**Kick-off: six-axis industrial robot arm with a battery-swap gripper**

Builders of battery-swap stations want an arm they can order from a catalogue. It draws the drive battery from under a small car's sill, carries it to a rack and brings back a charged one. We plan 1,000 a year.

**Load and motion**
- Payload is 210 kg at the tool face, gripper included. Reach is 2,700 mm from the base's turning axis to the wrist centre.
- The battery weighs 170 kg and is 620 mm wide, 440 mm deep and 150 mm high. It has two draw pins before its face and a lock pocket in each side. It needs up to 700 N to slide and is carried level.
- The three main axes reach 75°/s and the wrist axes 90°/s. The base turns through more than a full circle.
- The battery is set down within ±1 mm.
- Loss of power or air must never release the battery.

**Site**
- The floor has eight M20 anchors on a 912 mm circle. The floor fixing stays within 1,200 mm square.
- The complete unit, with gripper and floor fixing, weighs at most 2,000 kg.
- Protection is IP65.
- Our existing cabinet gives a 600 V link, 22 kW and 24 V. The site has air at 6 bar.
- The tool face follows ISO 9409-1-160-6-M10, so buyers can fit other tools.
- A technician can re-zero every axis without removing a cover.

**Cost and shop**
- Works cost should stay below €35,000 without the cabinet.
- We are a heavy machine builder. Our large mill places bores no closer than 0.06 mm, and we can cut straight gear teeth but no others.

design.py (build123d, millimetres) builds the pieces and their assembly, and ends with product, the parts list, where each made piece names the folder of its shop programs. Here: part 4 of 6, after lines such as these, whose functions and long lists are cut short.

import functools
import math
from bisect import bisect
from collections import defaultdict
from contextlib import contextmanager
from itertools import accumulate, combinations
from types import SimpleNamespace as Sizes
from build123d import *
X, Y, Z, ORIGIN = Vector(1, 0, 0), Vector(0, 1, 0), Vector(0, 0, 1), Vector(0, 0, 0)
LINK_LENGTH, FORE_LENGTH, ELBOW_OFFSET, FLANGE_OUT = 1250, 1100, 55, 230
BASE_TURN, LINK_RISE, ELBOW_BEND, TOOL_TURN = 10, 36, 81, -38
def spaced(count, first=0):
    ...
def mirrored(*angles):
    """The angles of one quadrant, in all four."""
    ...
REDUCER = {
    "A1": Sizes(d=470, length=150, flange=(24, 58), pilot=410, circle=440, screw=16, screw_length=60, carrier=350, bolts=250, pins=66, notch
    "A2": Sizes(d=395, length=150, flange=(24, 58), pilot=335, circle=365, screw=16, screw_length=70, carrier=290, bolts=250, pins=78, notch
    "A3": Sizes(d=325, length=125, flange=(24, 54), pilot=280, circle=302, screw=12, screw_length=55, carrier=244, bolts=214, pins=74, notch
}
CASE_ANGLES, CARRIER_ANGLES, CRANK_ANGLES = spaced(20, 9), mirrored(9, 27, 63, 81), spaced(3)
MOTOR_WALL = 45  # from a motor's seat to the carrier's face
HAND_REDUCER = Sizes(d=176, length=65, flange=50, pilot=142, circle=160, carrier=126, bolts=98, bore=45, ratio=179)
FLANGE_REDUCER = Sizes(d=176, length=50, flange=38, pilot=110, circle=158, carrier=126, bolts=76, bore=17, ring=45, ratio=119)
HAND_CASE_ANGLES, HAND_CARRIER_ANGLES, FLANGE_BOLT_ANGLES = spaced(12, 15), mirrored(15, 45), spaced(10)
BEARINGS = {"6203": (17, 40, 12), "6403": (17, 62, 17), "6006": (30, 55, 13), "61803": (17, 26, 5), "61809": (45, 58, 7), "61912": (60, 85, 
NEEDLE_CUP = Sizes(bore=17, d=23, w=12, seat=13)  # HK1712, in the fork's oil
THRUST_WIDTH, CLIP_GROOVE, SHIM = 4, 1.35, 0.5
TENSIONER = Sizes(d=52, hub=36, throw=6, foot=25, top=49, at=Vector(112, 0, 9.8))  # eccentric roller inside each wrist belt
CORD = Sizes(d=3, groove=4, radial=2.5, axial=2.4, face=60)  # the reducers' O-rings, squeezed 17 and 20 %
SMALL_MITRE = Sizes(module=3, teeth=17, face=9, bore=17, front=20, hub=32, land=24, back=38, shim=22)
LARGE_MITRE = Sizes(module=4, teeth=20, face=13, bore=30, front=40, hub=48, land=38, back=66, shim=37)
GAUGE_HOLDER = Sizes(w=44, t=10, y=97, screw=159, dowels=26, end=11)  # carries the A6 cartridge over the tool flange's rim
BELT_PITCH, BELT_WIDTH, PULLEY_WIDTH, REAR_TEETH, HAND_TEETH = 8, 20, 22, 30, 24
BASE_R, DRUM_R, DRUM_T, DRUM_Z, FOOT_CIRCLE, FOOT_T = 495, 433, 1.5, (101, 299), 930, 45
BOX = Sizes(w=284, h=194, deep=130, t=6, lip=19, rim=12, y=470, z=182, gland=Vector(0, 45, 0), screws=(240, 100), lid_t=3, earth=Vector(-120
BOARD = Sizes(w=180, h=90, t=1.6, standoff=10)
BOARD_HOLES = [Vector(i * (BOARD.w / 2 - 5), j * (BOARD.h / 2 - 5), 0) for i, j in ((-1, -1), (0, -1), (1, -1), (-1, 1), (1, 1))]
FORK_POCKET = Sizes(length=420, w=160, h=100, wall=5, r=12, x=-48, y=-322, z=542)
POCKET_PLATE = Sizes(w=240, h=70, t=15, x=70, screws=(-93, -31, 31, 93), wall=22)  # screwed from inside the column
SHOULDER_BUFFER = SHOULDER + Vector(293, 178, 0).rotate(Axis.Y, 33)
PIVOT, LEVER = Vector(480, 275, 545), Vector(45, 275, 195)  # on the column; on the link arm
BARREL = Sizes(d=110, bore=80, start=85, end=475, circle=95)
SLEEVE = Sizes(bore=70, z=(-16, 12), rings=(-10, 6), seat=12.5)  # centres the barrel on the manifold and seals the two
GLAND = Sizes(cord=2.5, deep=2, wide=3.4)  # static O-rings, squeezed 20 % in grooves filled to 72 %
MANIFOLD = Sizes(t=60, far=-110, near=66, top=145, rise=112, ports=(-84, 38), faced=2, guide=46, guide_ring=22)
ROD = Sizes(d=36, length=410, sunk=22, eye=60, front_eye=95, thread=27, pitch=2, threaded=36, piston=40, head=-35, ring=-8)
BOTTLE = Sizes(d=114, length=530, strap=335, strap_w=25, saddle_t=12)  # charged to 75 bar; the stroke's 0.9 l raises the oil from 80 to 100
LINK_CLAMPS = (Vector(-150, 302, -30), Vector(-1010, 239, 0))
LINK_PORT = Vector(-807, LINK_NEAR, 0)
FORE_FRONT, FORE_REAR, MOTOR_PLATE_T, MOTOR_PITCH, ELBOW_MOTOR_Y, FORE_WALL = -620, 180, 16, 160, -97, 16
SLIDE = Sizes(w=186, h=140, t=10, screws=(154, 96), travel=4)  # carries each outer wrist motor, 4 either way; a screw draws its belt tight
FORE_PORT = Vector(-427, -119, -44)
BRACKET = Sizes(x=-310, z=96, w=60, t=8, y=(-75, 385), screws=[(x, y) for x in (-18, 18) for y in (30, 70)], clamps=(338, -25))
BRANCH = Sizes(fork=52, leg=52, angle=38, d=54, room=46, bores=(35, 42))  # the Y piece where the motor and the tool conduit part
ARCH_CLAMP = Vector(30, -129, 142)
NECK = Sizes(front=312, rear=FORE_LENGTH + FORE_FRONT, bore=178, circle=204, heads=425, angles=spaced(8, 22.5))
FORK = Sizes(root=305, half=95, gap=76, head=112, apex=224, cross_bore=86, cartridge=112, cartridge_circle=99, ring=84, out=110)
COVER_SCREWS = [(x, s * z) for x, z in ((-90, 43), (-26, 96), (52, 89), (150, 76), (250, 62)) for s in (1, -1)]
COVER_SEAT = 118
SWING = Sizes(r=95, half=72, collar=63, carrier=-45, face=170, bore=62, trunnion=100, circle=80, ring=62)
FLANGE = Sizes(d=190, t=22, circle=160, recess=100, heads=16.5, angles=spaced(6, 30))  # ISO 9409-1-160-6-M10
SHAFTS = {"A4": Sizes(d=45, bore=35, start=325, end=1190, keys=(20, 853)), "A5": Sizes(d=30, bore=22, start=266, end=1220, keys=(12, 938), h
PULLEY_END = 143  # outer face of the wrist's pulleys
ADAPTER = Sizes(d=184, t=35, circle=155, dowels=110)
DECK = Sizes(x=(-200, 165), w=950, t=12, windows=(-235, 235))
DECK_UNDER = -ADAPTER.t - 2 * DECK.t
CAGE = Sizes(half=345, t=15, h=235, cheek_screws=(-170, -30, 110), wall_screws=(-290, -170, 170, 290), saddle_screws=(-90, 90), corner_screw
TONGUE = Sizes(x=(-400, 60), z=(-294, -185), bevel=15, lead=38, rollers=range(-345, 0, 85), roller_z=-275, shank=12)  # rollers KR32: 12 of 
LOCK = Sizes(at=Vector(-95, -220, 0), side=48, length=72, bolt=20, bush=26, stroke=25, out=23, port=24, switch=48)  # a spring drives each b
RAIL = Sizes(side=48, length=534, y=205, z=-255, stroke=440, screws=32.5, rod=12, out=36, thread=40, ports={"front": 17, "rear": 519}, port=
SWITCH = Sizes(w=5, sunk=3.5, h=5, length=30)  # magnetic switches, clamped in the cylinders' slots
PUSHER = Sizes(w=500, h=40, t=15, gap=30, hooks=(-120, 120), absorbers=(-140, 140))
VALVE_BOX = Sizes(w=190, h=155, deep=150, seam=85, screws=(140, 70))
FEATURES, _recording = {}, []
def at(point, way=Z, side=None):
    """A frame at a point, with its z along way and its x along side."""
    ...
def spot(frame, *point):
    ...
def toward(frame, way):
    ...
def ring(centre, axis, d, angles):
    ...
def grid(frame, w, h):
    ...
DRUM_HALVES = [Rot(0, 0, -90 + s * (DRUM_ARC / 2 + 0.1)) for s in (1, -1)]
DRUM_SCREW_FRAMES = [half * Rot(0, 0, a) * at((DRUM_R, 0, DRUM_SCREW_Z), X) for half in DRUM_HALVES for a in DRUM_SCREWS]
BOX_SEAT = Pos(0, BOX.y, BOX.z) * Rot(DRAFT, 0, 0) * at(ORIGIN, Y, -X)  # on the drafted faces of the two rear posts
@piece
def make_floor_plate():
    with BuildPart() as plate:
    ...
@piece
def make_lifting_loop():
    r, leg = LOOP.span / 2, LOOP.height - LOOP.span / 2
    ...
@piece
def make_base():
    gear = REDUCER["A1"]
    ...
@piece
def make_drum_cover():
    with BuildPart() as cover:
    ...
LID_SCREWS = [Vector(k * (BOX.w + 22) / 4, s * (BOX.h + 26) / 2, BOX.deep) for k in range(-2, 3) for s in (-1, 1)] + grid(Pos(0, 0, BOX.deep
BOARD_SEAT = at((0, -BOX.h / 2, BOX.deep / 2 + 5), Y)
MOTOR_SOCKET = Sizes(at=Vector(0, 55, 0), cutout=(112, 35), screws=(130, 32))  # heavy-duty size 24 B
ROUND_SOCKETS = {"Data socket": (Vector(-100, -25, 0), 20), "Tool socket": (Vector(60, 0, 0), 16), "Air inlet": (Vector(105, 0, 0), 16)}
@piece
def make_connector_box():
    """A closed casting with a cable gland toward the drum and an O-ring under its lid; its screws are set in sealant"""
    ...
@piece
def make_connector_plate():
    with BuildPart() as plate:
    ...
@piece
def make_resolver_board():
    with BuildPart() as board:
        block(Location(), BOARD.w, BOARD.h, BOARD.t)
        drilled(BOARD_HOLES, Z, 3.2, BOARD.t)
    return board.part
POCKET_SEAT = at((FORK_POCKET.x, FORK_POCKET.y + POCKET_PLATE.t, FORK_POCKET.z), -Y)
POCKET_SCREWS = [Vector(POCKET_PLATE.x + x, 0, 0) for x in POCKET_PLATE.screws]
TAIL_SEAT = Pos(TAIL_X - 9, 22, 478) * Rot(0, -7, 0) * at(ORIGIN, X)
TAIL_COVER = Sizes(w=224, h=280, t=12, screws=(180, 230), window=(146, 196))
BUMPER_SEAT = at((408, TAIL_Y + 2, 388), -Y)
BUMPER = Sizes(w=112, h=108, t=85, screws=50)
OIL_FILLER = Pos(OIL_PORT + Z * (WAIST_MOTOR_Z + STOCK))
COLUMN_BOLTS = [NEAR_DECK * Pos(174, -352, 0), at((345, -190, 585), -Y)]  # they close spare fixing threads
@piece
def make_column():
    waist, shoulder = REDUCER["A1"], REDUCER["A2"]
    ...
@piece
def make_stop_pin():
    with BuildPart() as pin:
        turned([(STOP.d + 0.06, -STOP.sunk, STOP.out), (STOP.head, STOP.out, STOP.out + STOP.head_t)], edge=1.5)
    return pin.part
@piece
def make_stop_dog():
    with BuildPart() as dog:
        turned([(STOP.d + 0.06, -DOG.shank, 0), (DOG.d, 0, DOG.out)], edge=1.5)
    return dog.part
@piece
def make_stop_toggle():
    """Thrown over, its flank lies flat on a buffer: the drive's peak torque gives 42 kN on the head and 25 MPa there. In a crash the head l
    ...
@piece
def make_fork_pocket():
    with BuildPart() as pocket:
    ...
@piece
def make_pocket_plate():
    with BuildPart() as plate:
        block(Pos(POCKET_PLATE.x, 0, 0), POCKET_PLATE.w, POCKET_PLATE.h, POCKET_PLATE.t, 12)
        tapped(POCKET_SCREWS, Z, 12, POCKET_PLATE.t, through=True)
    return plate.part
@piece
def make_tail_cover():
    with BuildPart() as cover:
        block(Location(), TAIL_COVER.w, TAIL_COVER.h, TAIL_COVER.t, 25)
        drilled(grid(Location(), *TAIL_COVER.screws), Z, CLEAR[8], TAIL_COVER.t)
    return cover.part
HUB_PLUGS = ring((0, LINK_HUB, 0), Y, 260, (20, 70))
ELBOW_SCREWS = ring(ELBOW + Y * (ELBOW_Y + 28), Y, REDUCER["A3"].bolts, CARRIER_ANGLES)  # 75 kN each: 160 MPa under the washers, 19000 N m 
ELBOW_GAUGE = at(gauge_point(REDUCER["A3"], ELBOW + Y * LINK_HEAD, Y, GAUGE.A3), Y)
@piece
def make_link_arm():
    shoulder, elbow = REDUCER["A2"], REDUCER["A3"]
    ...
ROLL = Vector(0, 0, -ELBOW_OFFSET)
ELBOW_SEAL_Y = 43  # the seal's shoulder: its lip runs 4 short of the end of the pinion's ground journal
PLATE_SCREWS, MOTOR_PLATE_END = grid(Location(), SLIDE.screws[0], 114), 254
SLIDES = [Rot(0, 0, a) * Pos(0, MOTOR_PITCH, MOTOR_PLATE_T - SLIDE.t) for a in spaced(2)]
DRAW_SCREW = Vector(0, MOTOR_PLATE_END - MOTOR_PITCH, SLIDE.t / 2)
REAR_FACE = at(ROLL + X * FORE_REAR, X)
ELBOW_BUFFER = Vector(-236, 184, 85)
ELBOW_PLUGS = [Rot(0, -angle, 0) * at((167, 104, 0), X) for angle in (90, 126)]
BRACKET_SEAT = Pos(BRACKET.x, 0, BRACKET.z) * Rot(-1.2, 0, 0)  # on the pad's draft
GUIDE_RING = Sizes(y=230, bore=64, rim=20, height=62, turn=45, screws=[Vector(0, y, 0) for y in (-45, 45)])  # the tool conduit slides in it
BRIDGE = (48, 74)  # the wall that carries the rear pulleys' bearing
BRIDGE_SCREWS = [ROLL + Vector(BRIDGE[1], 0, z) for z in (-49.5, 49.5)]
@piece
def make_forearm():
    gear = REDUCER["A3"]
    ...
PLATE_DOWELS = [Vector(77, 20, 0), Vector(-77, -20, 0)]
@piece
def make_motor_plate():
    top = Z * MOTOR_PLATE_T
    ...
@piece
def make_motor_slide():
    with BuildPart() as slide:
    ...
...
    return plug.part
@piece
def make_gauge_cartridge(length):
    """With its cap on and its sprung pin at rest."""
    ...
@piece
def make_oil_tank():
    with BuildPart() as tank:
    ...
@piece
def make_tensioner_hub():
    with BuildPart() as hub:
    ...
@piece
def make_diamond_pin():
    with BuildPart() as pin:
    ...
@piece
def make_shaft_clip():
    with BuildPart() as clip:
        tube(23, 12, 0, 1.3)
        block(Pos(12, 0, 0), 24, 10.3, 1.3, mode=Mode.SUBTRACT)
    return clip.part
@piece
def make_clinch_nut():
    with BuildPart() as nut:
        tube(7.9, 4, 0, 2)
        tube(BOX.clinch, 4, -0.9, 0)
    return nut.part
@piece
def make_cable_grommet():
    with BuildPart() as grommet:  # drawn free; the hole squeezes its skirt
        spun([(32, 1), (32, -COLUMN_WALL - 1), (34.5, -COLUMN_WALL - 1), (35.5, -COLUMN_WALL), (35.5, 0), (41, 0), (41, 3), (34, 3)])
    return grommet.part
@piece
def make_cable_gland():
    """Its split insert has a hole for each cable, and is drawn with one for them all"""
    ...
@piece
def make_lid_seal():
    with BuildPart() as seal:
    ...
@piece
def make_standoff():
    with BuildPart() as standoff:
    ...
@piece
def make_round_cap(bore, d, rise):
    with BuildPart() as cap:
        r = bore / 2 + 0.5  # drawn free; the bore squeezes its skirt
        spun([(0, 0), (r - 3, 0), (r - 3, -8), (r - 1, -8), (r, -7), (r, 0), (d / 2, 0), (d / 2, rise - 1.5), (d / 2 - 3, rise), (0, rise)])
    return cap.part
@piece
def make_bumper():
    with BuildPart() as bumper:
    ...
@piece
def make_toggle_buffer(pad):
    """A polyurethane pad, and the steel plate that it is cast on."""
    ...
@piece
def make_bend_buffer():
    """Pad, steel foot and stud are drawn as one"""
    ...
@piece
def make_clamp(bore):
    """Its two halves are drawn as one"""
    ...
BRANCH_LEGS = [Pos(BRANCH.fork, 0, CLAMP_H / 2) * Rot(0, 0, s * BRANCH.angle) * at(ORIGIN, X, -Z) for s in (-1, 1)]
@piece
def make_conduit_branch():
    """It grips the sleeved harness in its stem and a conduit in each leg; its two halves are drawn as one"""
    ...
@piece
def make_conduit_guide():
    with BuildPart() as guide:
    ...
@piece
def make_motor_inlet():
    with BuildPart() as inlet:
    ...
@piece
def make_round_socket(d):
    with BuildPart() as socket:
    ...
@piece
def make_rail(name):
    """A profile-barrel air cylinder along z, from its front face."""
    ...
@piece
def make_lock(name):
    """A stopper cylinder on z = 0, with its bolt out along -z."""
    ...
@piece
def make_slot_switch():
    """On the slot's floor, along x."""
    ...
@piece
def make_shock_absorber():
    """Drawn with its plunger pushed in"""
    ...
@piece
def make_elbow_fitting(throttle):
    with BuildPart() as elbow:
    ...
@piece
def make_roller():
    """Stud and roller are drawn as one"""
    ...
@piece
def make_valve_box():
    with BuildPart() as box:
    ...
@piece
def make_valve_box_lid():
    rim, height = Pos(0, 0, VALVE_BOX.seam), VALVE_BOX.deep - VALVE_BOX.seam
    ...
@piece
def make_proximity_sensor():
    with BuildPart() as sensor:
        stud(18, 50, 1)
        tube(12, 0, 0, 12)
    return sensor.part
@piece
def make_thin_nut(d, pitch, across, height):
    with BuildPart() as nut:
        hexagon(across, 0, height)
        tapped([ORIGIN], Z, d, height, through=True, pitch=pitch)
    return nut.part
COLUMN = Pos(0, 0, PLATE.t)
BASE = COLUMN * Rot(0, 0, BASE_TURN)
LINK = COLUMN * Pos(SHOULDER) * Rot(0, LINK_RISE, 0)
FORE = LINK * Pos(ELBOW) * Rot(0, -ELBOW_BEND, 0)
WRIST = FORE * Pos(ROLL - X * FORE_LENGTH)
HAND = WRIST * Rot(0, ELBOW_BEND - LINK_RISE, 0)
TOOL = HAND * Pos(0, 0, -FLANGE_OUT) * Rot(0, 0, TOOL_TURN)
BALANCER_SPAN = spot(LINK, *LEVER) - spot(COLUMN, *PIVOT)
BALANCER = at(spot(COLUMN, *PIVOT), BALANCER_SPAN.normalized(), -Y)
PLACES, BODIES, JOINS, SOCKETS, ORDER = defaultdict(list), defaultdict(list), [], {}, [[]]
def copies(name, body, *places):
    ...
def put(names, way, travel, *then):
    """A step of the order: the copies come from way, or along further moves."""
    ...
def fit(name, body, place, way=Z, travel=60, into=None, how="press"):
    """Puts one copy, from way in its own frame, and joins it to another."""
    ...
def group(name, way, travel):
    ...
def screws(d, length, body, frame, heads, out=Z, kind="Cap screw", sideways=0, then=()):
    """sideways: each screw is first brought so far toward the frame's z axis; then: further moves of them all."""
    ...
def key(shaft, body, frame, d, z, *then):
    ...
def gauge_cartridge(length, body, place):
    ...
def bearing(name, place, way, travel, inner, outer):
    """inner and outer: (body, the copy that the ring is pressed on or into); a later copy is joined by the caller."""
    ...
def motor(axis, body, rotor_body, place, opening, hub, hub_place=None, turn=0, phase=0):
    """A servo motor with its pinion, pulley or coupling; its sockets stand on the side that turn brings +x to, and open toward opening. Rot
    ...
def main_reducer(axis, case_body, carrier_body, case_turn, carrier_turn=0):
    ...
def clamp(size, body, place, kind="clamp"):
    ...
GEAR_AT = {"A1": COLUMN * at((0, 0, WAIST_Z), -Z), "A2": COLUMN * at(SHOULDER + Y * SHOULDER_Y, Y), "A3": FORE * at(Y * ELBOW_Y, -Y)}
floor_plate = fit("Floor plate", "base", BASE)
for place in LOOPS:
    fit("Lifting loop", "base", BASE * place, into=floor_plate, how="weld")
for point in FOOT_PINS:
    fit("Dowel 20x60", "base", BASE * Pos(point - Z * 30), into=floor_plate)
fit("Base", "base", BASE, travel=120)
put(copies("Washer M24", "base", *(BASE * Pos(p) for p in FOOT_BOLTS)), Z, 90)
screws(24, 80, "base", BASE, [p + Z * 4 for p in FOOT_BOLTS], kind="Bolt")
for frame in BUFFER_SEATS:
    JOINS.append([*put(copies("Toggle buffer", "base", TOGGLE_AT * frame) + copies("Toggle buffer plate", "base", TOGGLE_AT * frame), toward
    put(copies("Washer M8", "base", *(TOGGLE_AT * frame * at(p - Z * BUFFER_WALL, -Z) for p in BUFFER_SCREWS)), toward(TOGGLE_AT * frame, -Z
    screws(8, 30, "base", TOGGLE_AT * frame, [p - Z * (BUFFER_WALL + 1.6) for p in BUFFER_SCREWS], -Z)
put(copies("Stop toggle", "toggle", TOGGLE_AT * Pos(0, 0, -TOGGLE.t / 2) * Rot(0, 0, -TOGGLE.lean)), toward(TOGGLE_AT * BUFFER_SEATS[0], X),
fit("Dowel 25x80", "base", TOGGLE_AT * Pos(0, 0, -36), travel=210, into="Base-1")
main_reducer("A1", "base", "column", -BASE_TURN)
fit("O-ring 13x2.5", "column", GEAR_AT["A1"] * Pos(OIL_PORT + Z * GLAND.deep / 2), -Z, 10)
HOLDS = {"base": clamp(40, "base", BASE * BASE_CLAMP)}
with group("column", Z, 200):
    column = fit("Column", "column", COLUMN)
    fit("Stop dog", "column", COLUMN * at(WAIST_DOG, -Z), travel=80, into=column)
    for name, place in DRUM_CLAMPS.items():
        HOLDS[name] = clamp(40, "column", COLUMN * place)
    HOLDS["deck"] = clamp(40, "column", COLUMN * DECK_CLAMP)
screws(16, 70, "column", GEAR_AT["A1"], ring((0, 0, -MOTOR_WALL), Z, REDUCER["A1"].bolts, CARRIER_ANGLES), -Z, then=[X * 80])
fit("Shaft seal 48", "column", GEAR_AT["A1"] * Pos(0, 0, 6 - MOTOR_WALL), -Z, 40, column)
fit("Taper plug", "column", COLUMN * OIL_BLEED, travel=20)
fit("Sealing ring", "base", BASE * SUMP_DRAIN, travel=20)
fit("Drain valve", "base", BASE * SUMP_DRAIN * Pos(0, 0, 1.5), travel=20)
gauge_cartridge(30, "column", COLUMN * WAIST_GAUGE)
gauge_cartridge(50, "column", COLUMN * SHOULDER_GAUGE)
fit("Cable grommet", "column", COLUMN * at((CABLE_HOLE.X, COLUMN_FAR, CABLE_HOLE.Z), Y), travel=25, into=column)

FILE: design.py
with group("fork pocket", -Y, 60):
    pocket_plate = fit("Pocket plate", "column", COLUMN * POCKET_SEAT)
    fit("Fork pocket", "column", COLUMN * Pos(FORK_POCKET.x, FORK_POCKET.y - FORK_POCKET.w / 2, FORK_POCKET.z), -Y, 20, pocket_plate, "weld")
screws(12, 35, "column", COLUMN * POCKET_SEAT, [p - Z * POCKET_PLATE.wall for p in POCKET_SCREWS], -Z, then=[Y * 80, Z * 400])
motor("A1", "column", "A1 rotor", GEAR_AT["A1"] * Pos(0, 0, -MOTOR_WALL), Y, "Input pinion", turn=90)
fit("Oil tank", "column", COLUMN * OIL_FILLER, travel=20)

# shoulder
with group("link arm", Y, 200):
    link_arm = fit("Link arm", "link arm", LINK)
    main_reducer("A2", "link arm", "column", LINK_RISE)
screws(16, 70, "column", GEAR_AT["A2"], ring((0, 0, -MOTOR_WALL), Z, REDUCER["A2"].bolts, CARRIER_ANGLES), -Z)
fit("Shaft seal 48", "column", GEAR_AT["A2"] * Pos(0, 0, 6 - MOTOR_WALL), -Z, 40, column)
motor("A2", "column", "A2 rotor", GEAR_AT["A2"] * Pos(0, 0, -MOTOR_WALL), Y, "Input pinion")
put(copies("Screw plug", "link arm", *(LINK * at(p - Y * 2, Y) for p in HUB_PLUGS)), Y, 30)
fit("Link arm cap", "link arm", LINK * at(LINK_PORT + Y * 2, -Y), into=link_arm)

# elbow
with group("forearm", -Y, 100):
    forearm = fit("Forearm", "forearm", FORE)
    fit("Shaft seal 35", "forearm", FORE * at(Y * ELBOW_SEAL_Y, Y), Z, 110, forearm)
    for place in ELBOW_PLUGS:
        fit("Taper plug", "forearm", FORE * place, travel=20)
    main_reducer("A3", "forearm", "link arm", 0, -ELBOW_BEND)
put(copies("Hard washer M16", "link arm", *(LINK * at(p, Y) for p in ELBOW_SCREWS)), Y, 30)
screws(16, 60, "link arm", LINK, [p + Y * 4 for p in ELBOW_SCREWS], Y)
gauge_cartridge(50, "link arm", LINK * ELBOW_GAUGE)
motor("A3", "forearm", "A3 rotor", FORE * at(Y * ELBOW_MOTOR_Y, Y), -Y, "Input pinion")

# wrist: the frames of the six mitre gears, each from its apex, with a tooth or a gap toward its mate
APEX = X * FORK.apex
MITRE_AT = {
    "A5 shaft": WRIST * at(APEX, X, -Y), "A5 cross shaft": WRIST * at(APEX, -Y, X) * Rot(0, 0, 180 / LARGE_MITRE.teeth),
    "A6 shaft": WRIST * at(APEX, X, -Y), "A6 cross shaft": WRIST * at(APEX, Y, X),
    "A6 idler": HAND * at(ORIGIN, Y, -Z), "A6 input": HAND * at(ORIGIN, -Z, -Y),
}
ALONG_WRIST, ALONG_FORE = WRIST * at(ORIGIN, X, -Y), FORE * at(ROLL, X, -Y)
SHAFT_AT = {axis: ALONG_WRIST * Pos(0, 0, shaft.start) for axis, shaft in SHAFTS.items()}
BEND_INPUT = WRIST * at(ORIGIN, -Y)


def cross_shaft(housing, housing_body, housing_place, body, large):
    """A cartridge or the trunnion, with two bearings, the shaft and its mitre gear."""
    gear, size, name = (LARGE_MITRE, "Large", "6006") if large else (SMALL_MITRE, "Small", "6203")
    frame, (pilot, groove) = MITRE_AT[body], (SWING.bore, SWING.ring) if housing == "Trunnion" else (FORK.cross_bore, FORK.ring)
    with group(body, toward(frame, Z), 130):
        sleeve = fit(housing, housing_body, housing_place)
        fit(f"O-ring {pilot - 2 * GLAND.deep}x2.5", housing_body, housing_place * Pos(0, 0, groove), -Z, 55)
        fit(f"{size} cartridge seal", housing_body, housing_place * Pos(0, 0, gear.back + BEARINGS[name][2] + 2), -Z, 30, sleeve)
        gear_ring = bearing(name, frame * Pos(0, 0, gear.back), -Z, 30, (body, None), (housing_body, sleeve))[0]
        shaft = fit(f"{size} cross shaft", body, frame, Z, 140, gear_ring)  # a tube anvil backs the inner ring
        bearing(name, frame * Pos(0, 0, FORK.out - BEARINGS[name][2]), Z, 50, (body, shaft), (housing_body, sleeve))  # pressed on both rings at once, with shaft and housing on a stepped anvil
        fit(f"Shim {gear.bore}", body, frame * Pos(0, 0, gear.back - SHIM), -Z, 40)
        key(shaft, body, frame, gear.bore, gear_key(gear))
        fit(f"{size} mitre gear", body, frame, -Z, 40, shaft)
    return shaft


def wrist_pulley(shaft, body, frame, bore):
    key(shaft, body, frame, bore, PULLEY_KEY)
    fit(f"Wrist pulley {bore}", body, frame, Z, 50, shaft)
    fit("Pulley disc", body, frame * Pos(0, 0, PULLEY_END), Z, 20)
    screws(6, 12, body, frame, [(0, 0, PULLEY_END + 2)], kind="Thread lock button screw")


def hand_reducer(places, bodies, travel):
    parts = [copies(f"Wrist reducer {name}", body, place)[0] for name, body, place in zip(("case", "carrier", "input"), bodies, places)]
    put(parts, toward(places[0], Z), travel)
    return parts[2]


HAND_CASE_HEADS = ring((0, 0, HAND_REDUCER.length), Z, HAND_REDUCER.circle, HAND_CASE_ANGLES)
HAND_CARRIER_HEADS = ring((0, 0, HAND_REDUCER.length - 13), Z, HAND_REDUCER.bolts, HAND_CARRIER_ANGLES)
with group("rear pulleys", toward(FORE, X), 130):
    outer_pulley = fit("A4 shaft pulley", "A4 shaft", ALONG_FORE)
    bearing("61912", ALONG_FORE * Pos(0, 0, BRIDGE[1] - BEARINGS["61912"][2]), -Z, 30, ("A4 shaft", outer_pulley), ("forearm", forearm))
    with group("inner pulley", toward(FORE, X), 70):  # it slides into the outer pulley, which is warmed to 80 C, so that no force crosses the balls
        inner_pulley = fit("A5 shaft pulley", "A5 shaft", ALONG_FORE)
        bearing("61809", ALONG_FORE * Pos(0, 0, BELL_BEARINGS[1]), -Z, 50, ("A5 shaft", inner_pulley), ("A4 shaft", outer_pulley))
        fit("Bearing spacer", "A5 shaft", ALONG_FORE, -Z, 40)
        bearing("61809", ALONG_FORE * Pos(0, 0, BELL_BEARINGS[0]), -Z, 20, ("A5 shaft", inner_pulley), ("A4 shaft", outer_pulley))
        bearing("61809", ALONG_FORE * Pos(0, 0, SPIGOT_BEARING), Z, 20, ("forearm", None), ("A5 shaft", inner_pulley))
for point in BRIDGE_SCREWS:
    put(copies("Large washer M6", "forearm", FORE * at(point, X)), toward(FORE, X), 6, toward(FORE, Z) * math.copysign(3, point.Z - ROLL.Z), toward(FORE, X) * 110)
screws(6, 16, "forearm", FORE, [p + X * 1.6 for p in BRIDGE_SCREWS], X, "Thread lock cap screw")
with group("wrist", toward(FORE, -X), 800):
    fork = fit("Wrist fork", "fork", WRIST)
    for place in FORK_PLUGS:
        fit("Taper plug", "fork", WRIST * place, travel=20)
    for place in BEND_SEATS:
        fit("Bend buffer", "fork", WRIST * place, travel=35)
    gauge_cartridge(30, "fork", WRIST * ROLL_GAUGE)
    gauge_cartridge(20, "fork", WRIST * BEND_GAUGE)
    with group("swing housing", toward(HAND, -Z), 300):
        swing = fit("Swing housing", "hand", HAND)
        for place in SWING_PLUGS:
            fit("Taper plug", "hand", HAND * place, travel=20)
        with group("A6 input", toward(HAND, -Z), 170):
            frame = MITRE_AT["A6 input"]
            shaft = fit("Flange input shaft", "A6 input", frame)
            bearing("6403", frame * Pos(0, 0, SMALL_MITRE.back), -Z, 50, ("A6 input", shaft), ("hand", swing))
            fit("Shim 17", "A6 input", frame * Pos(0, 0, SMALL_MITRE.back - SHIM), -Z, 40)
            for z in (gear_key(SMALL_MITRE), 182):
                key(shaft, "A6 input", frame, SMALL_MITRE.bore, z)
            fit("Small mitre gear", "A6 input", frame, -Z, 40, shaft)
        face = Pos(0, 0, FLANGE.t - FLANGE_OUT)
        parts = copies("Flange reducer case", "hand", HAND * face) + copies("Flange reducer O-ring", "hand", HAND * face * Pos(0, 0, FLANGE_REDUCER.ring))
        put(parts + copies("Flange reducer carrier", "flange", TOOL * Pos(0, 0, FLANGE.t)) + copies("Flange reducer input", "A6 input", HAND * face * Rot(0, 0, -90)), toward(HAND, -Z), 70)
        JOINS.append(["Flange reducer input-1", shaft, "press"])
        screws(8, 35, "hand", HAND * face, ring((0, 0, 13), Z, FLANGE_REDUCER.circle, HAND_CASE_ANGLES), -Z)
        tool_flange = fit("Tool flange", "flange", TOOL, -Z)
        screws(10, 25, "flange", TOOL, ring((0, 0, FLANGE.heads), Z, FLANGE_REDUCER.bolts, FLANGE_BOLT_ANGLES), -Z, "Thread lock cap screw")
        fit("Gauge holder", "hand", HAND * HOLDER_SEAT, travel=20)
        screws(8, 20, "hand", HAND * HOLDER_SEAT, [Z * GAUGE_HOLDER.t], kind="Thread lock cap screw")
        for point in HOLDER_DOWELS:
            fit("Dowel 5x20", "hand", HAND * HOLDER_SEAT * Pos(point - Z * 10), travel=25, into=swing)
        gauge_cartridge(11, "hand", HAND * HOLDER_SEAT * Pos(HOLDER_GAUGE))
    face = at(Y * SWING.carrier, -Y)
    with group("A5 reducer", toward(BEND_INPUT, Z), 90):  # each reducer's shaft is pressed in on the bench, with an anvil under the input
        bend_input = hand_reducer((WRIST * face, HAND * face, WRIST * face), ("fork", "hand", "A5 input"), 90)
        with group("A5 input", toward(BEND_INPUT, Z), 60):
            shaft = fit("Bend input shaft", "A5 input", BEND_INPUT, into=bend_input)
            key(shaft, "A5 input", BEND_INPUT, HAND_REDUCER.bore, 85)
        wrist_pulley(shaft, "A5 input", BEND_INPUT, 30)
    screws(12, 70, "hand", HAND * face, HAND_CARRIER_HEADS)
    shaft = cross_shaft("Trunnion", "hand", HAND * at(ORIGIN, Y), "A6 idler", False)
    screws(8, 40, "hand", HAND * at(ORIGIN, Y), ring((0, 0, FORK.out - 9), Z, SWING.circle, spaced(6)))
    bearing("61820", WRIST * at(Y * (FORK.half - 13), Y), Z, 70, ("hand", "Trunnion-1"), ("fork", fork))
    screws(8, 30, "fork", WRIST * face, HAND_CASE_HEADS)  # tightened once the counter bearing has lined the axis up
    wrist_pulley(shaft, "A6 idler", MITRE_AT["A6 idler"], 17)
    large_gear = put(copies("Large mitre gear", "A5 shaft", MITRE_AT["A5 shaft"]), toward(WRIST, -X), 38, Y * -160)[0]
    small_gear = put(copies("Small mitre gear", "A6 shaft", MITRE_AT["A6 shaft"]), toward(WRIST, -X), 26, Y * -160)[0]
    with group("inner shafts", toward(WRIST, X), 100):
        bend_tube = fit("A5 drive tube", "A5 shaft", SHAFT_AT["A5"], into=large_gear)
        bearing("6006", MITRE_AT["A5 shaft"] * Pos(0, 0, LARGE_MITRE.back), -Z, 50, ("A5 shaft", bend_tube), ("fork", fork))
        fit("Shim 30", "A5 shaft", MITRE_AT["A5 shaft"] * Pos(0, 0, LARGE_MITRE.back - SHIM), -Z, 40)
        key(bend_tube, "A5 shaft", SHAFT_AT["A5"], 30, SHAFTS["A5"].keys[0])
        length = SHAFTS["A5"].end - SHAFTS["A5"].start
        fit("Steady bush", "A5 shaft", SHAFT_AT["A5"] * Pos(0, 0, length / 2), Z, length / 2 + 5, bend_tube, "glue")  # keeps the A6 shaft from whirling
        fit("Core shaft seal", "A5 shaft", SHAFT_AT["A5"] * Pos(0, 0, NEEDLE_CUP.seat + 0.5), -Z, 20, bend_tube)
        fit("Needle bearing HK1712", "A5 shaft", SHAFT_AT["A5"] * Pos(0, 0, 1), -Z, 20, bend_tube)
        core_shaft = fit("A6 drive shaft", "A6 shaft", SHAFT_AT["A6"], Z, 1000, small_gear)
        fit("Thrust bearing", "A6 shaft", SHAFT_AT["A5"] * Pos(0, 0, -THRUST_WIDTH), -Z, 35)
        bearing("61803", SHAFT_AT["A5"] * Pos(0, 0, length - BEARINGS["61803"][2]), Z, 35, ("A6 shaft", core_shaft), ("A5 shaft", bend_tube))
        for z, way in ((-THRUST_WIDTH - SHIM, -Z), (length, Z)):
            fit("Shim 17", "A6 shaft", SHAFT_AT["A5"] * Pos(0, 0, z), way, 35)
        fit("Shaft clip", "A6 shaft", SHAFT_AT["A6"] * Pos(0, 0, CLIP_AT), -X, 25, core_shaft, "snap")
        key(core_shaft, "A6 shaft", SHAFT_AT["A6"], 17, SHAFTS["A6"].keys[0])
    with group("bearing retainer", toward(WRIST, X), 960):
        retainer = fit("Bearing retainer", "fork", ALONG_WRIST * Pos(0, 0, FORK.root - 2))
        fit("Tube seal", "fork", ALONG_WRIST * Pos(0, 0, FORK.root), Z, 15, retainer)
        fit("O-ring 69x1.5", "fork", ALONG_WRIST * Pos(0, 0, FORK.root - 1.1), -Z, 10)
    for body, way, large in (("A5 cross shaft", -Y, True), ("A6 cross shaft", Y, False)):
        shaft = cross_shaft("Large cartridge" if large else "Small cartridge", "fork", WRIST * at(APEX, way), body, large)
        screws(6, 25, "fork", WRIST * at(APEX, way), ring((0, 0, FORK.out), Z, FORK.cartridge_circle, spaced(4, 45)))
        wrist_pulley(shaft, body, MITRE_AT[body], 30 if large else 17)
        ORDER[-1].append({"put": copies("Wrist belt", "fork", WRIST * at(way * (PULLEY_END - PULLEY_WIDTH + 1), way)), "in_place": "wound"})  # slid on slack with the discs off
        place = WRIST * at(TENSIONER.at + way * FORK.half, way, -Z)  # drawn at the slack end of its setting; the roller turns on the hub
        put(copies("Tensioner hub", "fork", place) + copies("Tensioner roller", "fork", place * Pos(TENSIONER.throw, 0, TENSIONER.foot)), toward(place, Z), 60)
        screws(8, 55, "fork", place, [(0, 0, TENSIONER.top - 8)], kind="Thread lock cap screw")
    with group("neck", toward(WRIST, X), 960):
        fit("Wrist neck", "forearm", ALONG_WRIST)
        roll_input = hand_reducer([ALONG_WRIST * Pos(0, 0, FORK.root)] * 3, ("forearm", "fork", "A4 shaft"), 190)
        screws(8, 30, "forearm", ALONG_WRIST * Pos(0, 0, FORK.root), HAND_CASE_HEADS)
        with group("A4 shaft", toward(WRIST, X), 940):
            roll_tube = fit("A4 drive tube", "A4 shaft", SHAFT_AT["A4"], into=roll_input)
            key(roll_tube, "A4 shaft", SHAFT_AT["A4"], 45, SHAFTS["A4"].keys[0])
    screws(12, 70, "fork", ALONG_WRIST * Pos(0, 0, FORK.root), HAND_CARRIER_HEADS)
    for axis, shaft in (("A4", roll_tube), ("A5", bend_tube), ("A6", core_shaft)):
        key(shaft, f"{axis} shaft", SHAFT_AT[axis], SHAFTS[axis].d, SHAFTS[axis].keys[1])
screws(10, 75, "forearm", ALONG_WRIST, ring((0, 0, NECK.heads), Z, NECK.circle, NECK.angles), -Z, sideways=70)
for place in (WRIST, WRIST * Rot(180, 0, 0)):
    fit("Wrist cover", "fork", place, Y, 80)
    screws(6, 35, "fork", place, [(x, COVER_SEAT, z) for x, z in COVER_SCREWS], Y)

# wrist drives behind the elbow
fit("Coupling hub", "A6 shaft", ALONG_FORE)
fit("Coupling disc", "A6 shaft", ALONG_FORE)
for point in PLATE_DOWELS:
    fit("Dowel 10x24", "forearm", FORE * REAR_FACE * Pos(point - Z * 11), into=forearm)
with group("motor plate", toward(FORE, X), 60):
    motor_plate = fit("Motor plate", "forearm", FORE * REAR_FACE)
    fit("Bearing spigot", "forearm", ALONG_FORE, -Z, 20, motor_plate)
screws(10, 35, "forearm", FORE * REAR_FACE, [p + Z * MOTOR_PLATE_T for p in PLATE_SCREWS])
for frame in SLIDES:
    place = FORE * REAR_FACE * frame
    fit("Motor slide", "forearm", place, travel=20)
    put(copies("Washer M10", "forearm", *(place * Pos(p) for p in grid(Pos(0, 0, SLIDE.t), *SLIDE.screws))), toward(place, Z), 10)
    screws(10, 40, "forearm", place, grid(Pos(0, 0, SLIDE.t + 2), *SLIDE.screws))
    screws(5, 35, "forearm", place, [DRAW_SCREW], Y)
MOTOR_RISE = {"A4": MOTOR_PITCH, "A5": -MOTOR_PITCH, "A6": 0}
for axis, rise in MOTOR_RISE.items():
    motor(axis, "forearm", f"{axis} rotor" if rise else "A6 shaft", FORE * at(ROLL + Vector(MOTOR_FACE, 0, rise), -X, -Y), Z, f"{axis} motor pulley" if rise else "Shaft coupling", FORE * at(ROLL + Z * rise, X, -Y),
          phase=0 if rise else 90)  # the coupling's two slots stand square to each other
    if rise:
        ORDER[-1].append({"put": copies("Motor belt", "forearm", FORE * at(ROLL + X * (BELT_FROM[axis] + 1), X, Z * math.copysign(1, rise))), "in_place": "wound"})  # hung on before the motor plate, and picked up by the tilted motor
fit("Forearm cap", "forearm", FORE * at(FORE_PORT, -Y), into=forearm)

# counterbalance
ROD_AT = BALANCER * Pos(0, 0, BALANCER_SPAN.length - ROD.front_eye - ROD.length)
HEAD_AT = BALANCER * Pos(0, 0, BARREL.end)
EYES = [BALANCER * at(ORIGIN, X, Z), BALANCER * at(Z * BALANCER_SPAN.length, X, -Z)]
PINS = {"column": COLUMN * at(PIVOT, Y), "link arm": LINK * at(LEVER, Y)}
pins = [fit("Balancer pin", body, place, into=casting) for (body, place), casting in zip(PINS.items(), (column, link_arm))]
with group("counterbalance", Y, 200):
    manifold = fit("Balancer manifold", "balancer", HEAD_AT)
    guide = put(copies("Rod guide", "balancer", HEAD_AT) + copies("Guide O-ring", "balancer", HEAD_AT * Pos(0, 0, MANIFOLD.guide_ring)), toward(BALANCER, -Z), 70)[0]
    JOINS.append([guide, manifold, "press"])
    with group("piston rod", toward(BALANCER, Z), 400):
        rod = fit("Piston rod", "balancer rod", ROD_AT)
        rod_eye = fit("Rod eye", "balancer rod", EYES[1], -X, 45)
        screws(6, 10, "balancer rod", EYES[1], [EYE.set_screw], -Y, "Thread lock set screw", then=[toward(EYES[1], -Y) * 10])
    with group("pilot sleeve", toward(BALANCER, -Z), 300):
        fit("Pilot sleeve", "balancer", HEAD_AT, into=manifold, how="glue")
        for z in SLEEVE.rings:
            fit("O-ring 76x2.5", "balancer", HEAD_AT * Pos(0, 0, z), Z * math.copysign(1, z), 15)
    with group("piston", toward(BALANCER, -Z), 60):
        fit("Piston", "balancer rod", ROD_AT)
        fit("O-ring 35x2.5", "balancer rod", ROD_AT * Pos(0, 0, ROD.ring), travel=15)
    screws(16, 40, "balancer rod", ROD_AT, [Z * ROD.head], -Z, "Thread lock cap screw")
    ORDER[-1].append({"put": copies("Piston seal", "balancer rod", ROD_AT * Pos(0, 0, -24)), "from": toward(BALANCER, -Z), "travel": 40})
    barrel = fit("Balancer barrel", "balancer", BALANCER, -Z, 400)
    screws(8, 75, "balancer", HEAD_AT, ring((0, 0, MANIFOLD.t), Z, BARREL.circle, BARREL_SCREWS), sideways=100)
    fit("Bottle saddle", "balancer", HEAD_AT * Pos(0, 0, -BOTTLE.strap - (BOTTLE.strap_w + BOTTLE.saddle_t) / 2), Y, 60, barrel, "glue")
    put(copies("Accumulator", "balancer", *(HEAD_AT * at((x, MANIFOLD.rise, 0), -Z) for x in MANIFOLD.ports)), toward(BALANCER, -Z), 40)
    fit("Pressure gauge", "balancer", HEAD_AT * Pos(GAUGE_PORT))
    fit("Bottle strap", "balancer", HEAD_AT * Pos(0, 0, -BOTTLE.strap - BOTTLE.strap_w), -Z, 220, barrel, "clamp")
    with group("barrel end", toward(BALANCER, -Z), 150):
        barrel_end = fit("Barrel end", "balancer", BALANCER)
        rear_eye = fit("Balancer eye", "balancer", EYES[0], -X, 20, barrel_end, "weld")
    screws(8, 40, "balancer", BALANCER, ring((0, 0, ROD.eye), Z, BARREL.circle, mirrored(22.5)), -Z)
    fit("Breather filter", "balancer", BALANCER * at(VENT_PORT, -Z), travel=10)
    for name, (point, way, _) in OIL_WAYS.items():
        fit(name, "balancer", HEAD_AT * at(point, -way), travel=20)
    for body, place in zip(("balancer", "balancer rod"), EYES):
        fit("Grease nipple", body, place * at(EYE.nipple, Y), travel=15)
    for (body, place), pin, eye in zip(PINS.items(), pins, (("balancer", rear_eye), ("balancer rod", rod_eye))):
        bearing("NNF5009", place * Pos(0, 0, -20), Z, 60, (body, pin), eye)
for body, place in PINS.items():
    fit("Pin retainer", body, place * Pos(0, 0, 20))
    screws(12, 130, body, place, [(0, 0, 25)])

# buffers and the column's fittings
for body, casting, place in (("column", column, COLUMN * at(SHOULDER_BUFFER, Y)), ("forearm", forearm, FORE * at(ELBOW_BUFFER, Y))):
    with group(f"{body} stop", Y, 130):
        fit("Stop pin", body, place, into=casting)
        fit("Stop buffer", body, place, -Z, 125)
for place in COLUMN_BOLTS:
    screws(16, 16, "column", COLUMN * place, [ORIGIN], kind="Bolt")
fit("Tail bumper", "column", COLUMN * BUMPER_SEAT)
screws(10, 25, "column", COLUMN * BUMPER_SEAT, [(15, s * BUMPER.screws / 2, 10) for s in (-1, 1)])
fit("Tail cover", "column", COLUMN * TAIL_SEAT)
screws(8, 25, "column", COLUMN * TAIL_SEAT, grid(Pos(0, 0, TAIL_COVER.t), *TAIL_COVER.screws))

# gripper
fit("Diamond pin", "flange", TOOL * Pos(FLANGE.circle / 2, 0, -13), -Z, 30, tool_flange, "glue")
adapter = fit("Gripper adapter", "flange", TOOL, -Z)
screws(10, 40, "flange", TOOL, ring((0, 0, 11 - ADAPTER.t), Z, FLANGE.circle, FLANGE.angles), -Z)
for point in ADAPTER_DOWELS:
    fit("Dowel 10x40", "flange", TOOL * Pos(point + Z * DECK_UNDER), -Z, into=adapter)

RAIL_AT = [TOOL * WALL_SEAT * Pos(s * RAIL.y, RAIL.z, CAGE.t) for s in (-1, 1)]
PUSHER_AT = TOOL * WALL_SEAT * Pos(0, RAIL.z, -PUSHER.gap - PUSHER.t)
VALVE_AT = TOOL * at(Y * -CAGE.half, -Y) * Pos(VALVE_CENTRE)
LOCK_AT = {}
PUSHER_SWITCHES = [at((s * (RAIL.side / 2 - SWITCH.sunk), 0, (RAIL.length + s * RAIL.stroke) / 2), X * s, -Z) for s in (1, -1)]  # home on the near cylinder, out on the far one
with group("gripper", -Z, 60):
    fit("Gripper deck", "flange", TOOL * Pos(0, 0, DECK_UNDER))
    fit("Gripper wall", "flange", TOOL * WALL_SEAT, -Y)
    fit("Gripper beam", "flange", TOOL * Pos(BEAM_X - WALL_X, 0, 0) * WALL_SEAT, -Y)
    for s, name, lock in ((-1, "Guide tongue", "near lock"), (1, "Far guide tongue", "far lock")):
        cheek = TOOL * at(Y * (s * CHEEK_Y + CAGE.t / 2), -Y)
        tongue, inward = cheek * Pos(0, 0, s * CAGE.t), Z * s
        inner, outer = (Z * CAGE.t / 2 + way * CAGE.t / 2 for way in (inward, -inward))
        LOCK_AT[lock] = place = tongue * at(LOCK.at + outer, -inward, X * -s)
        fit("Gripper cheek", "flange", cheek, -inward)
        screws(8, 30, "flange", cheek, [p + outer for p in CORNER_SCREWS], -inward)
        with group(name.lower(), toward(cheek, inward), 30):
            fit(name, "flange", tongue)
            put(copies("Track roller", "flange", *(tongue * at(p + inner - inward * TONGUE.shank, inward) for p in ROLLERS)), toward(cheek, inward), 30)
            for part, rise in (("Washer M12", 0), ("Lock nut M12", 2.5)):
                put(copies(part, "flange", *(tongue * at(p + outer - inward * rise, -inward) for p in ROLLERS)), toward(cheek, -inward), 20)
        screws(8, 20, "flange", tongue, [p + inner - inward * 9 for p in GUIDE_SCREWS], inward)
        switch = place * at((SWITCH.sunk - LOCK.side / 2, 0, LOCK.switch), -X, Z)
        put(copies("Lock cylinder", "flange", place) + copies("Lock bolt", lock, place) + copies("Lock switch", "flange", switch), toward(place, Z), 70)
        screws(6, 80, "flange", place, grid(Pos(0, 0, LOCK.length - 6), RAIL.screws, RAIL.screws))
        fit("Elbow fitting", "flange", place * at((0, LOCK.side / 2, LOCK.port), Y, -X), travel=15)
    screws(8, 30, "flange", TOOL * Pos(0, 0, DECK_UNDER + DECK.t), DECK_SCREWS)
    fit("Gripper saddle", "flange", TOOL * Pos(0, 0, DECK_UNDER + DECK.t))
    screws(8, 40, "flange", TOOL * Pos(0, 0, -ADAPTER.t), SADDLE_SCREWS)
    put(copies("Guide post", "flange", *(TOOL * Pos(p + Z * DECK_UNDER) for p in GUIDE_POSTS)), -Z, 30)
    screws(12, 35, "flange", TOOL * Pos(0, 0, DECK_UNDER + DECK.t), GUIDE_POSTS)
    for point in SENSORS:
        fit("Proximity sensor", "flange", TOOL * WALL_SEAT * Pos(point + Z * 14), Z, 70)
        fit("Sensor nut", "flange", TOOL * WALL_SEAT * at(point - Z * CAGE.t, -Z), Z, 40)
    for x in PUSHER.absorbers:
        fit("Shock absorber", "flange", TOOL * WALL_SEAT * at((x, RAIL.z, 8.5 - PUSHER.gap), -Z), -Z, 60)
        fit("Lock nut M16", "flange", TOOL * WALL_SEAT * at((x, RAIL.z, 0), -Z), Z, 40)
    fit("Valve box", "flange", VALVE_AT)
    fit("Valve box lid", "flange", VALVE_AT)
    screws(4, 16, "flange", VALVE_AT, VALVE_LID_SCREWS)
    screws(8, 25, "flange", VALVE_AT, grid(Pos(0, 15, -CAGE.t), *VALVE_BOX.screws), -Z, "Button screw", then=[toward(VALVE_AT, -Z) * 30])
    for place, switch in zip(RAIL_AT, PUSHER_SWITCHES):
        barrel, *caps = parts = [copies(f"Cylinder {name}", "flange", place)[0] for name in ("barrel", "front cap", "rear cap")]
        put(parts + copies("Cylinder rod", "pusher", place * Pos(0, 0, -RAIL.out)) + copies("Pusher switch", "flange", place * switch), toward(place, Z), 90)
        JOINS.extend([cap, barrel, "press"] for cap in caps)  # screwed on by the cylinder's maker
        for z, opening in zip(RAIL.ports.values(), (-X, -Z)):
            fit("Flow control", "flange", place * at((0, -RAIL.side / 2 - 2, z), -Y, opening), travel=15)
        screws(6, 25, "flange", place, grid(Pos(0, 0, -CAGE.t), RAIL.screws, RAIL.screws), -Z)
    for part, z in (("Lock nut M10", PUSHER.t + 2), ("Washer M10", PUSHER.t)):
        put(copies(part, "pusher", *(PUSHER_AT * Pos(s * RAIL.y, 0, z) for s in (-1, 1))), toward(PUSHER_AT, -Z), 45)
    with group("pusher", toward(PUSHER_AT, -Z), 30):
        fit("Pusher bar", "pusher", PUSHER_AT)
        for x in PUSHER.hooks:
            place = PUSHER_AT * at((x, PUSHER.h / 2, PUSHER.t / 2), Y, Z)
            fit("Battery hook", "pusher", place)
            screws(6, 20, "pusher", place, [(0, s * 12, 8) for s in (-1, 1)])
    for part, z in (("Washer M10", 0), ("Nut M10", -2)):
        put(copies(part, "pusher", *(PUSHER_AT * at((s * RAIL.y, 0, z), -Z) for s in (-1, 1))), toward(PUSHER_AT, -Z), 20)
put(copies("Washer M12", "flange", *(TOOL * at(p + Z * DECK_UNDER, -Z) for p in ADAPTER_BOLTS)), -Z, 10)
screws(12, 50, "flange", TOOL * Pos(0, 0, DECK_UNDER - 2.5), ADAPTER_BOLTS, -Z, "Thread lock cap screw")

# harness clamps, connector box and covers
BOX_AT = BASE * BOX_SEAT
LID_AT = BOX_AT * Pos(0, 0, BOX.deep)
fit("Hose bracket", "forearm", FORE * BRACKET_SEAT)
screws(8, 20, "forearm", FORE * BRACKET_SEAT, [(x, y, BRACKET.t) for x, y in BRACKET.screws])
for name, point in zip(("foot", "head"), LINK_CLAMPS):
    HOLDS[name] = clamp(35, "link arm", LINK * at(point, Y, -X))
BRANCH_AT = FORE * BRACKET_SEAT * at((0, BRACKET.clamps[0], 0), -Z, -X)
HOLDS["elbow"] = clamp(42, "forearm", BRANCH_AT, "branch")
for name, leg in zip(("motor leg", "tool leg"), BRANCH_LEGS):
    HOLDS[name] = {"by": HOLDS["elbow"]["by"], "at": spot(BRANCH_AT * leg, 0, 0, BRANCH.leg), "along": toward(BRANCH_AT * leg, Z)}
HOLDS["crest"] = clamp(42, "forearm", FORE * BRACKET_SEAT * Pos(0, BRACKET.clamps[1], BRACKET.t))
GUIDE_AT = FORE * BRACKET_SEAT * Pos(0, GUIDE_RING.y, BRACKET.t)
fit("Conduit guide", "forearm", GUIDE_AT, travel=20)
screws(6, 16, "forearm", GUIDE_AT, [p + Z * 8 for p in GUIDE_RING.screws])
HOLDS["arch"] = clamp(42, "forearm", FORE * at(ARCH_CLAMP, -Y))
HOLDS["gripper"] = clamp(42, "flange", TOOL * WALL_SEAT * WALL_CLAMP)
with group("connector box", toward(BOX_AT, Z), 60):
    fit("Connector box", "base", BOX_AT)
    gland = fit("Cable gland", "base", BOX_AT * at(BOX.gland, -Z), travel=20)
    fit("Gland nut", "base", BOX_AT * Pos(BOX.gland + Z * BOX.t), travel=20)
    fit("Lid seal", "base", LID_AT * Pos(0, 0, -CORD.axial / 2), travel=10)
    put(copies("Standoff M3x10", "base", *(BOX_AT * BOARD_SEAT * Pos(p) for p in BOARD_HOLES)), toward(BOX_AT, Y), 20)
    fit("Resolver board", "base", BOX_AT * BOARD_SEAT * Pos(0, 0, BOARD.standoff), travel=20)
    screws(3, 6, "base", BOX_AT * BOARD_SEAT, [p + Z * (BOARD.standoff + BOARD.t) for p in BOARD_HOLES], then=[toward(BOX_AT, Y) * 20, toward(BOX_AT, Z) * BOX.deep])
HOLDS["gland"] = {"by": gland, "at": spot(BOX_AT, *(BOX.gland - Z * 13)), "along": toward(BOX_AT, -Z), "after": "@connector plate"}
screws(8, 20, "base", BOX_AT, grid(Pos(0, 0, BOX.t), *BOX.screws), kind="Thread lock cap screw")
screws(6, 16, "base", BOX_AT, [BOX.earth + Z * BOX.t], kind="Earth screw")
with group("connector plate", toward(BOX_AT, Z), 45):
    lid = fit("Connector plate", "base", LID_AT)
    for point in grid(Pos(MOTOR_SOCKET.at), *MOTOR_SOCKET.screws):
        fit("Clinch nut", "base", LID_AT * at(point, -Z), travel=10, into=lid)
    fit("Motor inlet", "base", LID_AT * Pos(MOTOR_SOCKET.at + Z * BOX.lid_t))
    screws(4, 10, "base", LID_AT, grid(Pos(MOTOR_SOCKET.at + Z * (BOX.lid_t + 4)), *MOTOR_SOCKET.screws))
    for name, (point, d) in ROUND_SOCKETS.items():
        fit(name, "base", LID_AT * Pos(point + Z * BOX.lid_t))
        fit(f"Lock nut M{d}", "base", LID_AT * at(point, -Z), travel=20)
screws(4, 10, "base", BOX_AT, [p + Z * BOX.lid_t for p in LID_SCREWS])
for half in DRUM_HALVES:
    fit("Drum cover", "base", BASE * half, X, 400)
for place in DRUM_SCREW_FRAMES:
    screws(6, 12, "base", BASE * place, [(0, 0, DRUM_T)], kind="Button screw")

# ================================================================ bill of materials
ORANGE, BLACK, SATIN, RUBBER = "#e2621b paint", "#1c1d1f paint", "#2b2d30 paint", "black rubber"
MADE = {
    ("mild steel S235", "#6e3f33 paint"): ["Floor plate", "Lifting loop"],
    ("ductile iron", ORANGE): ["Base", "Column", "Wrist neck", "Wrist fork", "Swing housing"],
    ("aluminium A356", ORANGE): ["Link arm", "Forearm", "Wrist cover"],  # in T6 as they leave the foundry; the machine shop has no step for it
    ("aluminium A356", BLACK): ["Connector box"],
    ("aluminium 6061-T6", ORANGE): ["Motor plate"],
    ("steel DC01", SATIN): ["Drum cover"],
    ("aluminium 5052-H32", BLACK): ["Connector plate", "Tail cover"],
    ("FR4", "green plastic"): ["Resolver board"],
    ("mild steel S235", "zinc steel"): ["Fork pocket", "Pocket plate", "Pulley disc", "Pin retainer", "Battery hook", "Gauge holder"],
    ("case-hardening steel 16MnCr5", "steel"): ["Input pinion"],
    ("bearing steel 100Cr6", "steel"): ["A6 drive shaft"],
    ("steel C45", "blackened steel"): ["A4 shaft pulley", "A5 shaft pulley", "A4 motor pulley", "A5 motor pulley", "Wrist pulley 17", "Wrist pulley 30", "Small cartridge", "Large cartridge", "Trunnion", "Guide post", "Pilot sleeve", "Bearing retainer",
                                       "Bearing spacer", "Bearing spigot"],
    ("alloy steel 42CrMo4", "steel"): ["A4 drive tube", "A5 drive tube", "Shaft coupling", "Coupling hub", "Small cross shaft", "Large cross shaft", "Bend input shaft", "Flange input shaft", "Balancer pin"],
    ("alloy steel 42CrMo4", "blackened steel"): ["Tool flange", "Stop pin", "Stop dog", "Stop toggle"],
    ("structural steel S355", BLACK): ["Balancer barrel", "Barrel end", "Balancer eye", "Rod eye", "Balancer manifold", "Hose bracket", "Motor slide"],
    ("structural steel S355", "chrome"): ["Piston rod"],
    ("cast iron", "cast iron"): ["Piston"],
    ("bronze CuSn12", "bronze"): ["Coupling disc"],
    ("aluminium 6061-T6", "aluminium"): ["Gripper adapter", "Gripper saddle", "Gripper deck", "Guide tongue", "Far guide tongue", "Pusher bar", "Bottle saddle"],
    ("aluminium 6061-T6", "#3a3d3f paint"): ["Gripper wall", "Gripper beam", "Gripper cheek"],
}
STANDARDS = {"Cap screw": "ISO4762", "Earth screw": "ISO4762", "Button screw": "ISO7380", "Bolt": "ISO4017",  # cap screws are class 12.9, the others 10.9
             "Thread lock cap screw": "ISO4762", "Thread lock button screw": "ISO7380", "Thread lock set screw": "ISO4026"}  # bought with a locking patch


def threads_of(shape):
    threads = []
    for f in FEATURES[id(shape)] if shape else ():
        if f.kind == "thread":
            threads += [{"male": False, "d": f.d, "pitch": f.pitch, "from": p, "to": p + f.way * f.depth} for p in f.points]
        if f.kind == "stud":
            threads.append({"male": True, "d": f.d, "pitch": f.pitch, "from": Z * f.z[0], "to": Z * f.z[1]})
    return {"threads": threads} if threads else {}


def bought(name, finish, grams=None, material="steel", shape=None, **more):
    return {"bought": name, "finish": finish, "material": material, **({"grams": grams} if grams else {}), **threads_of(shape), **more}
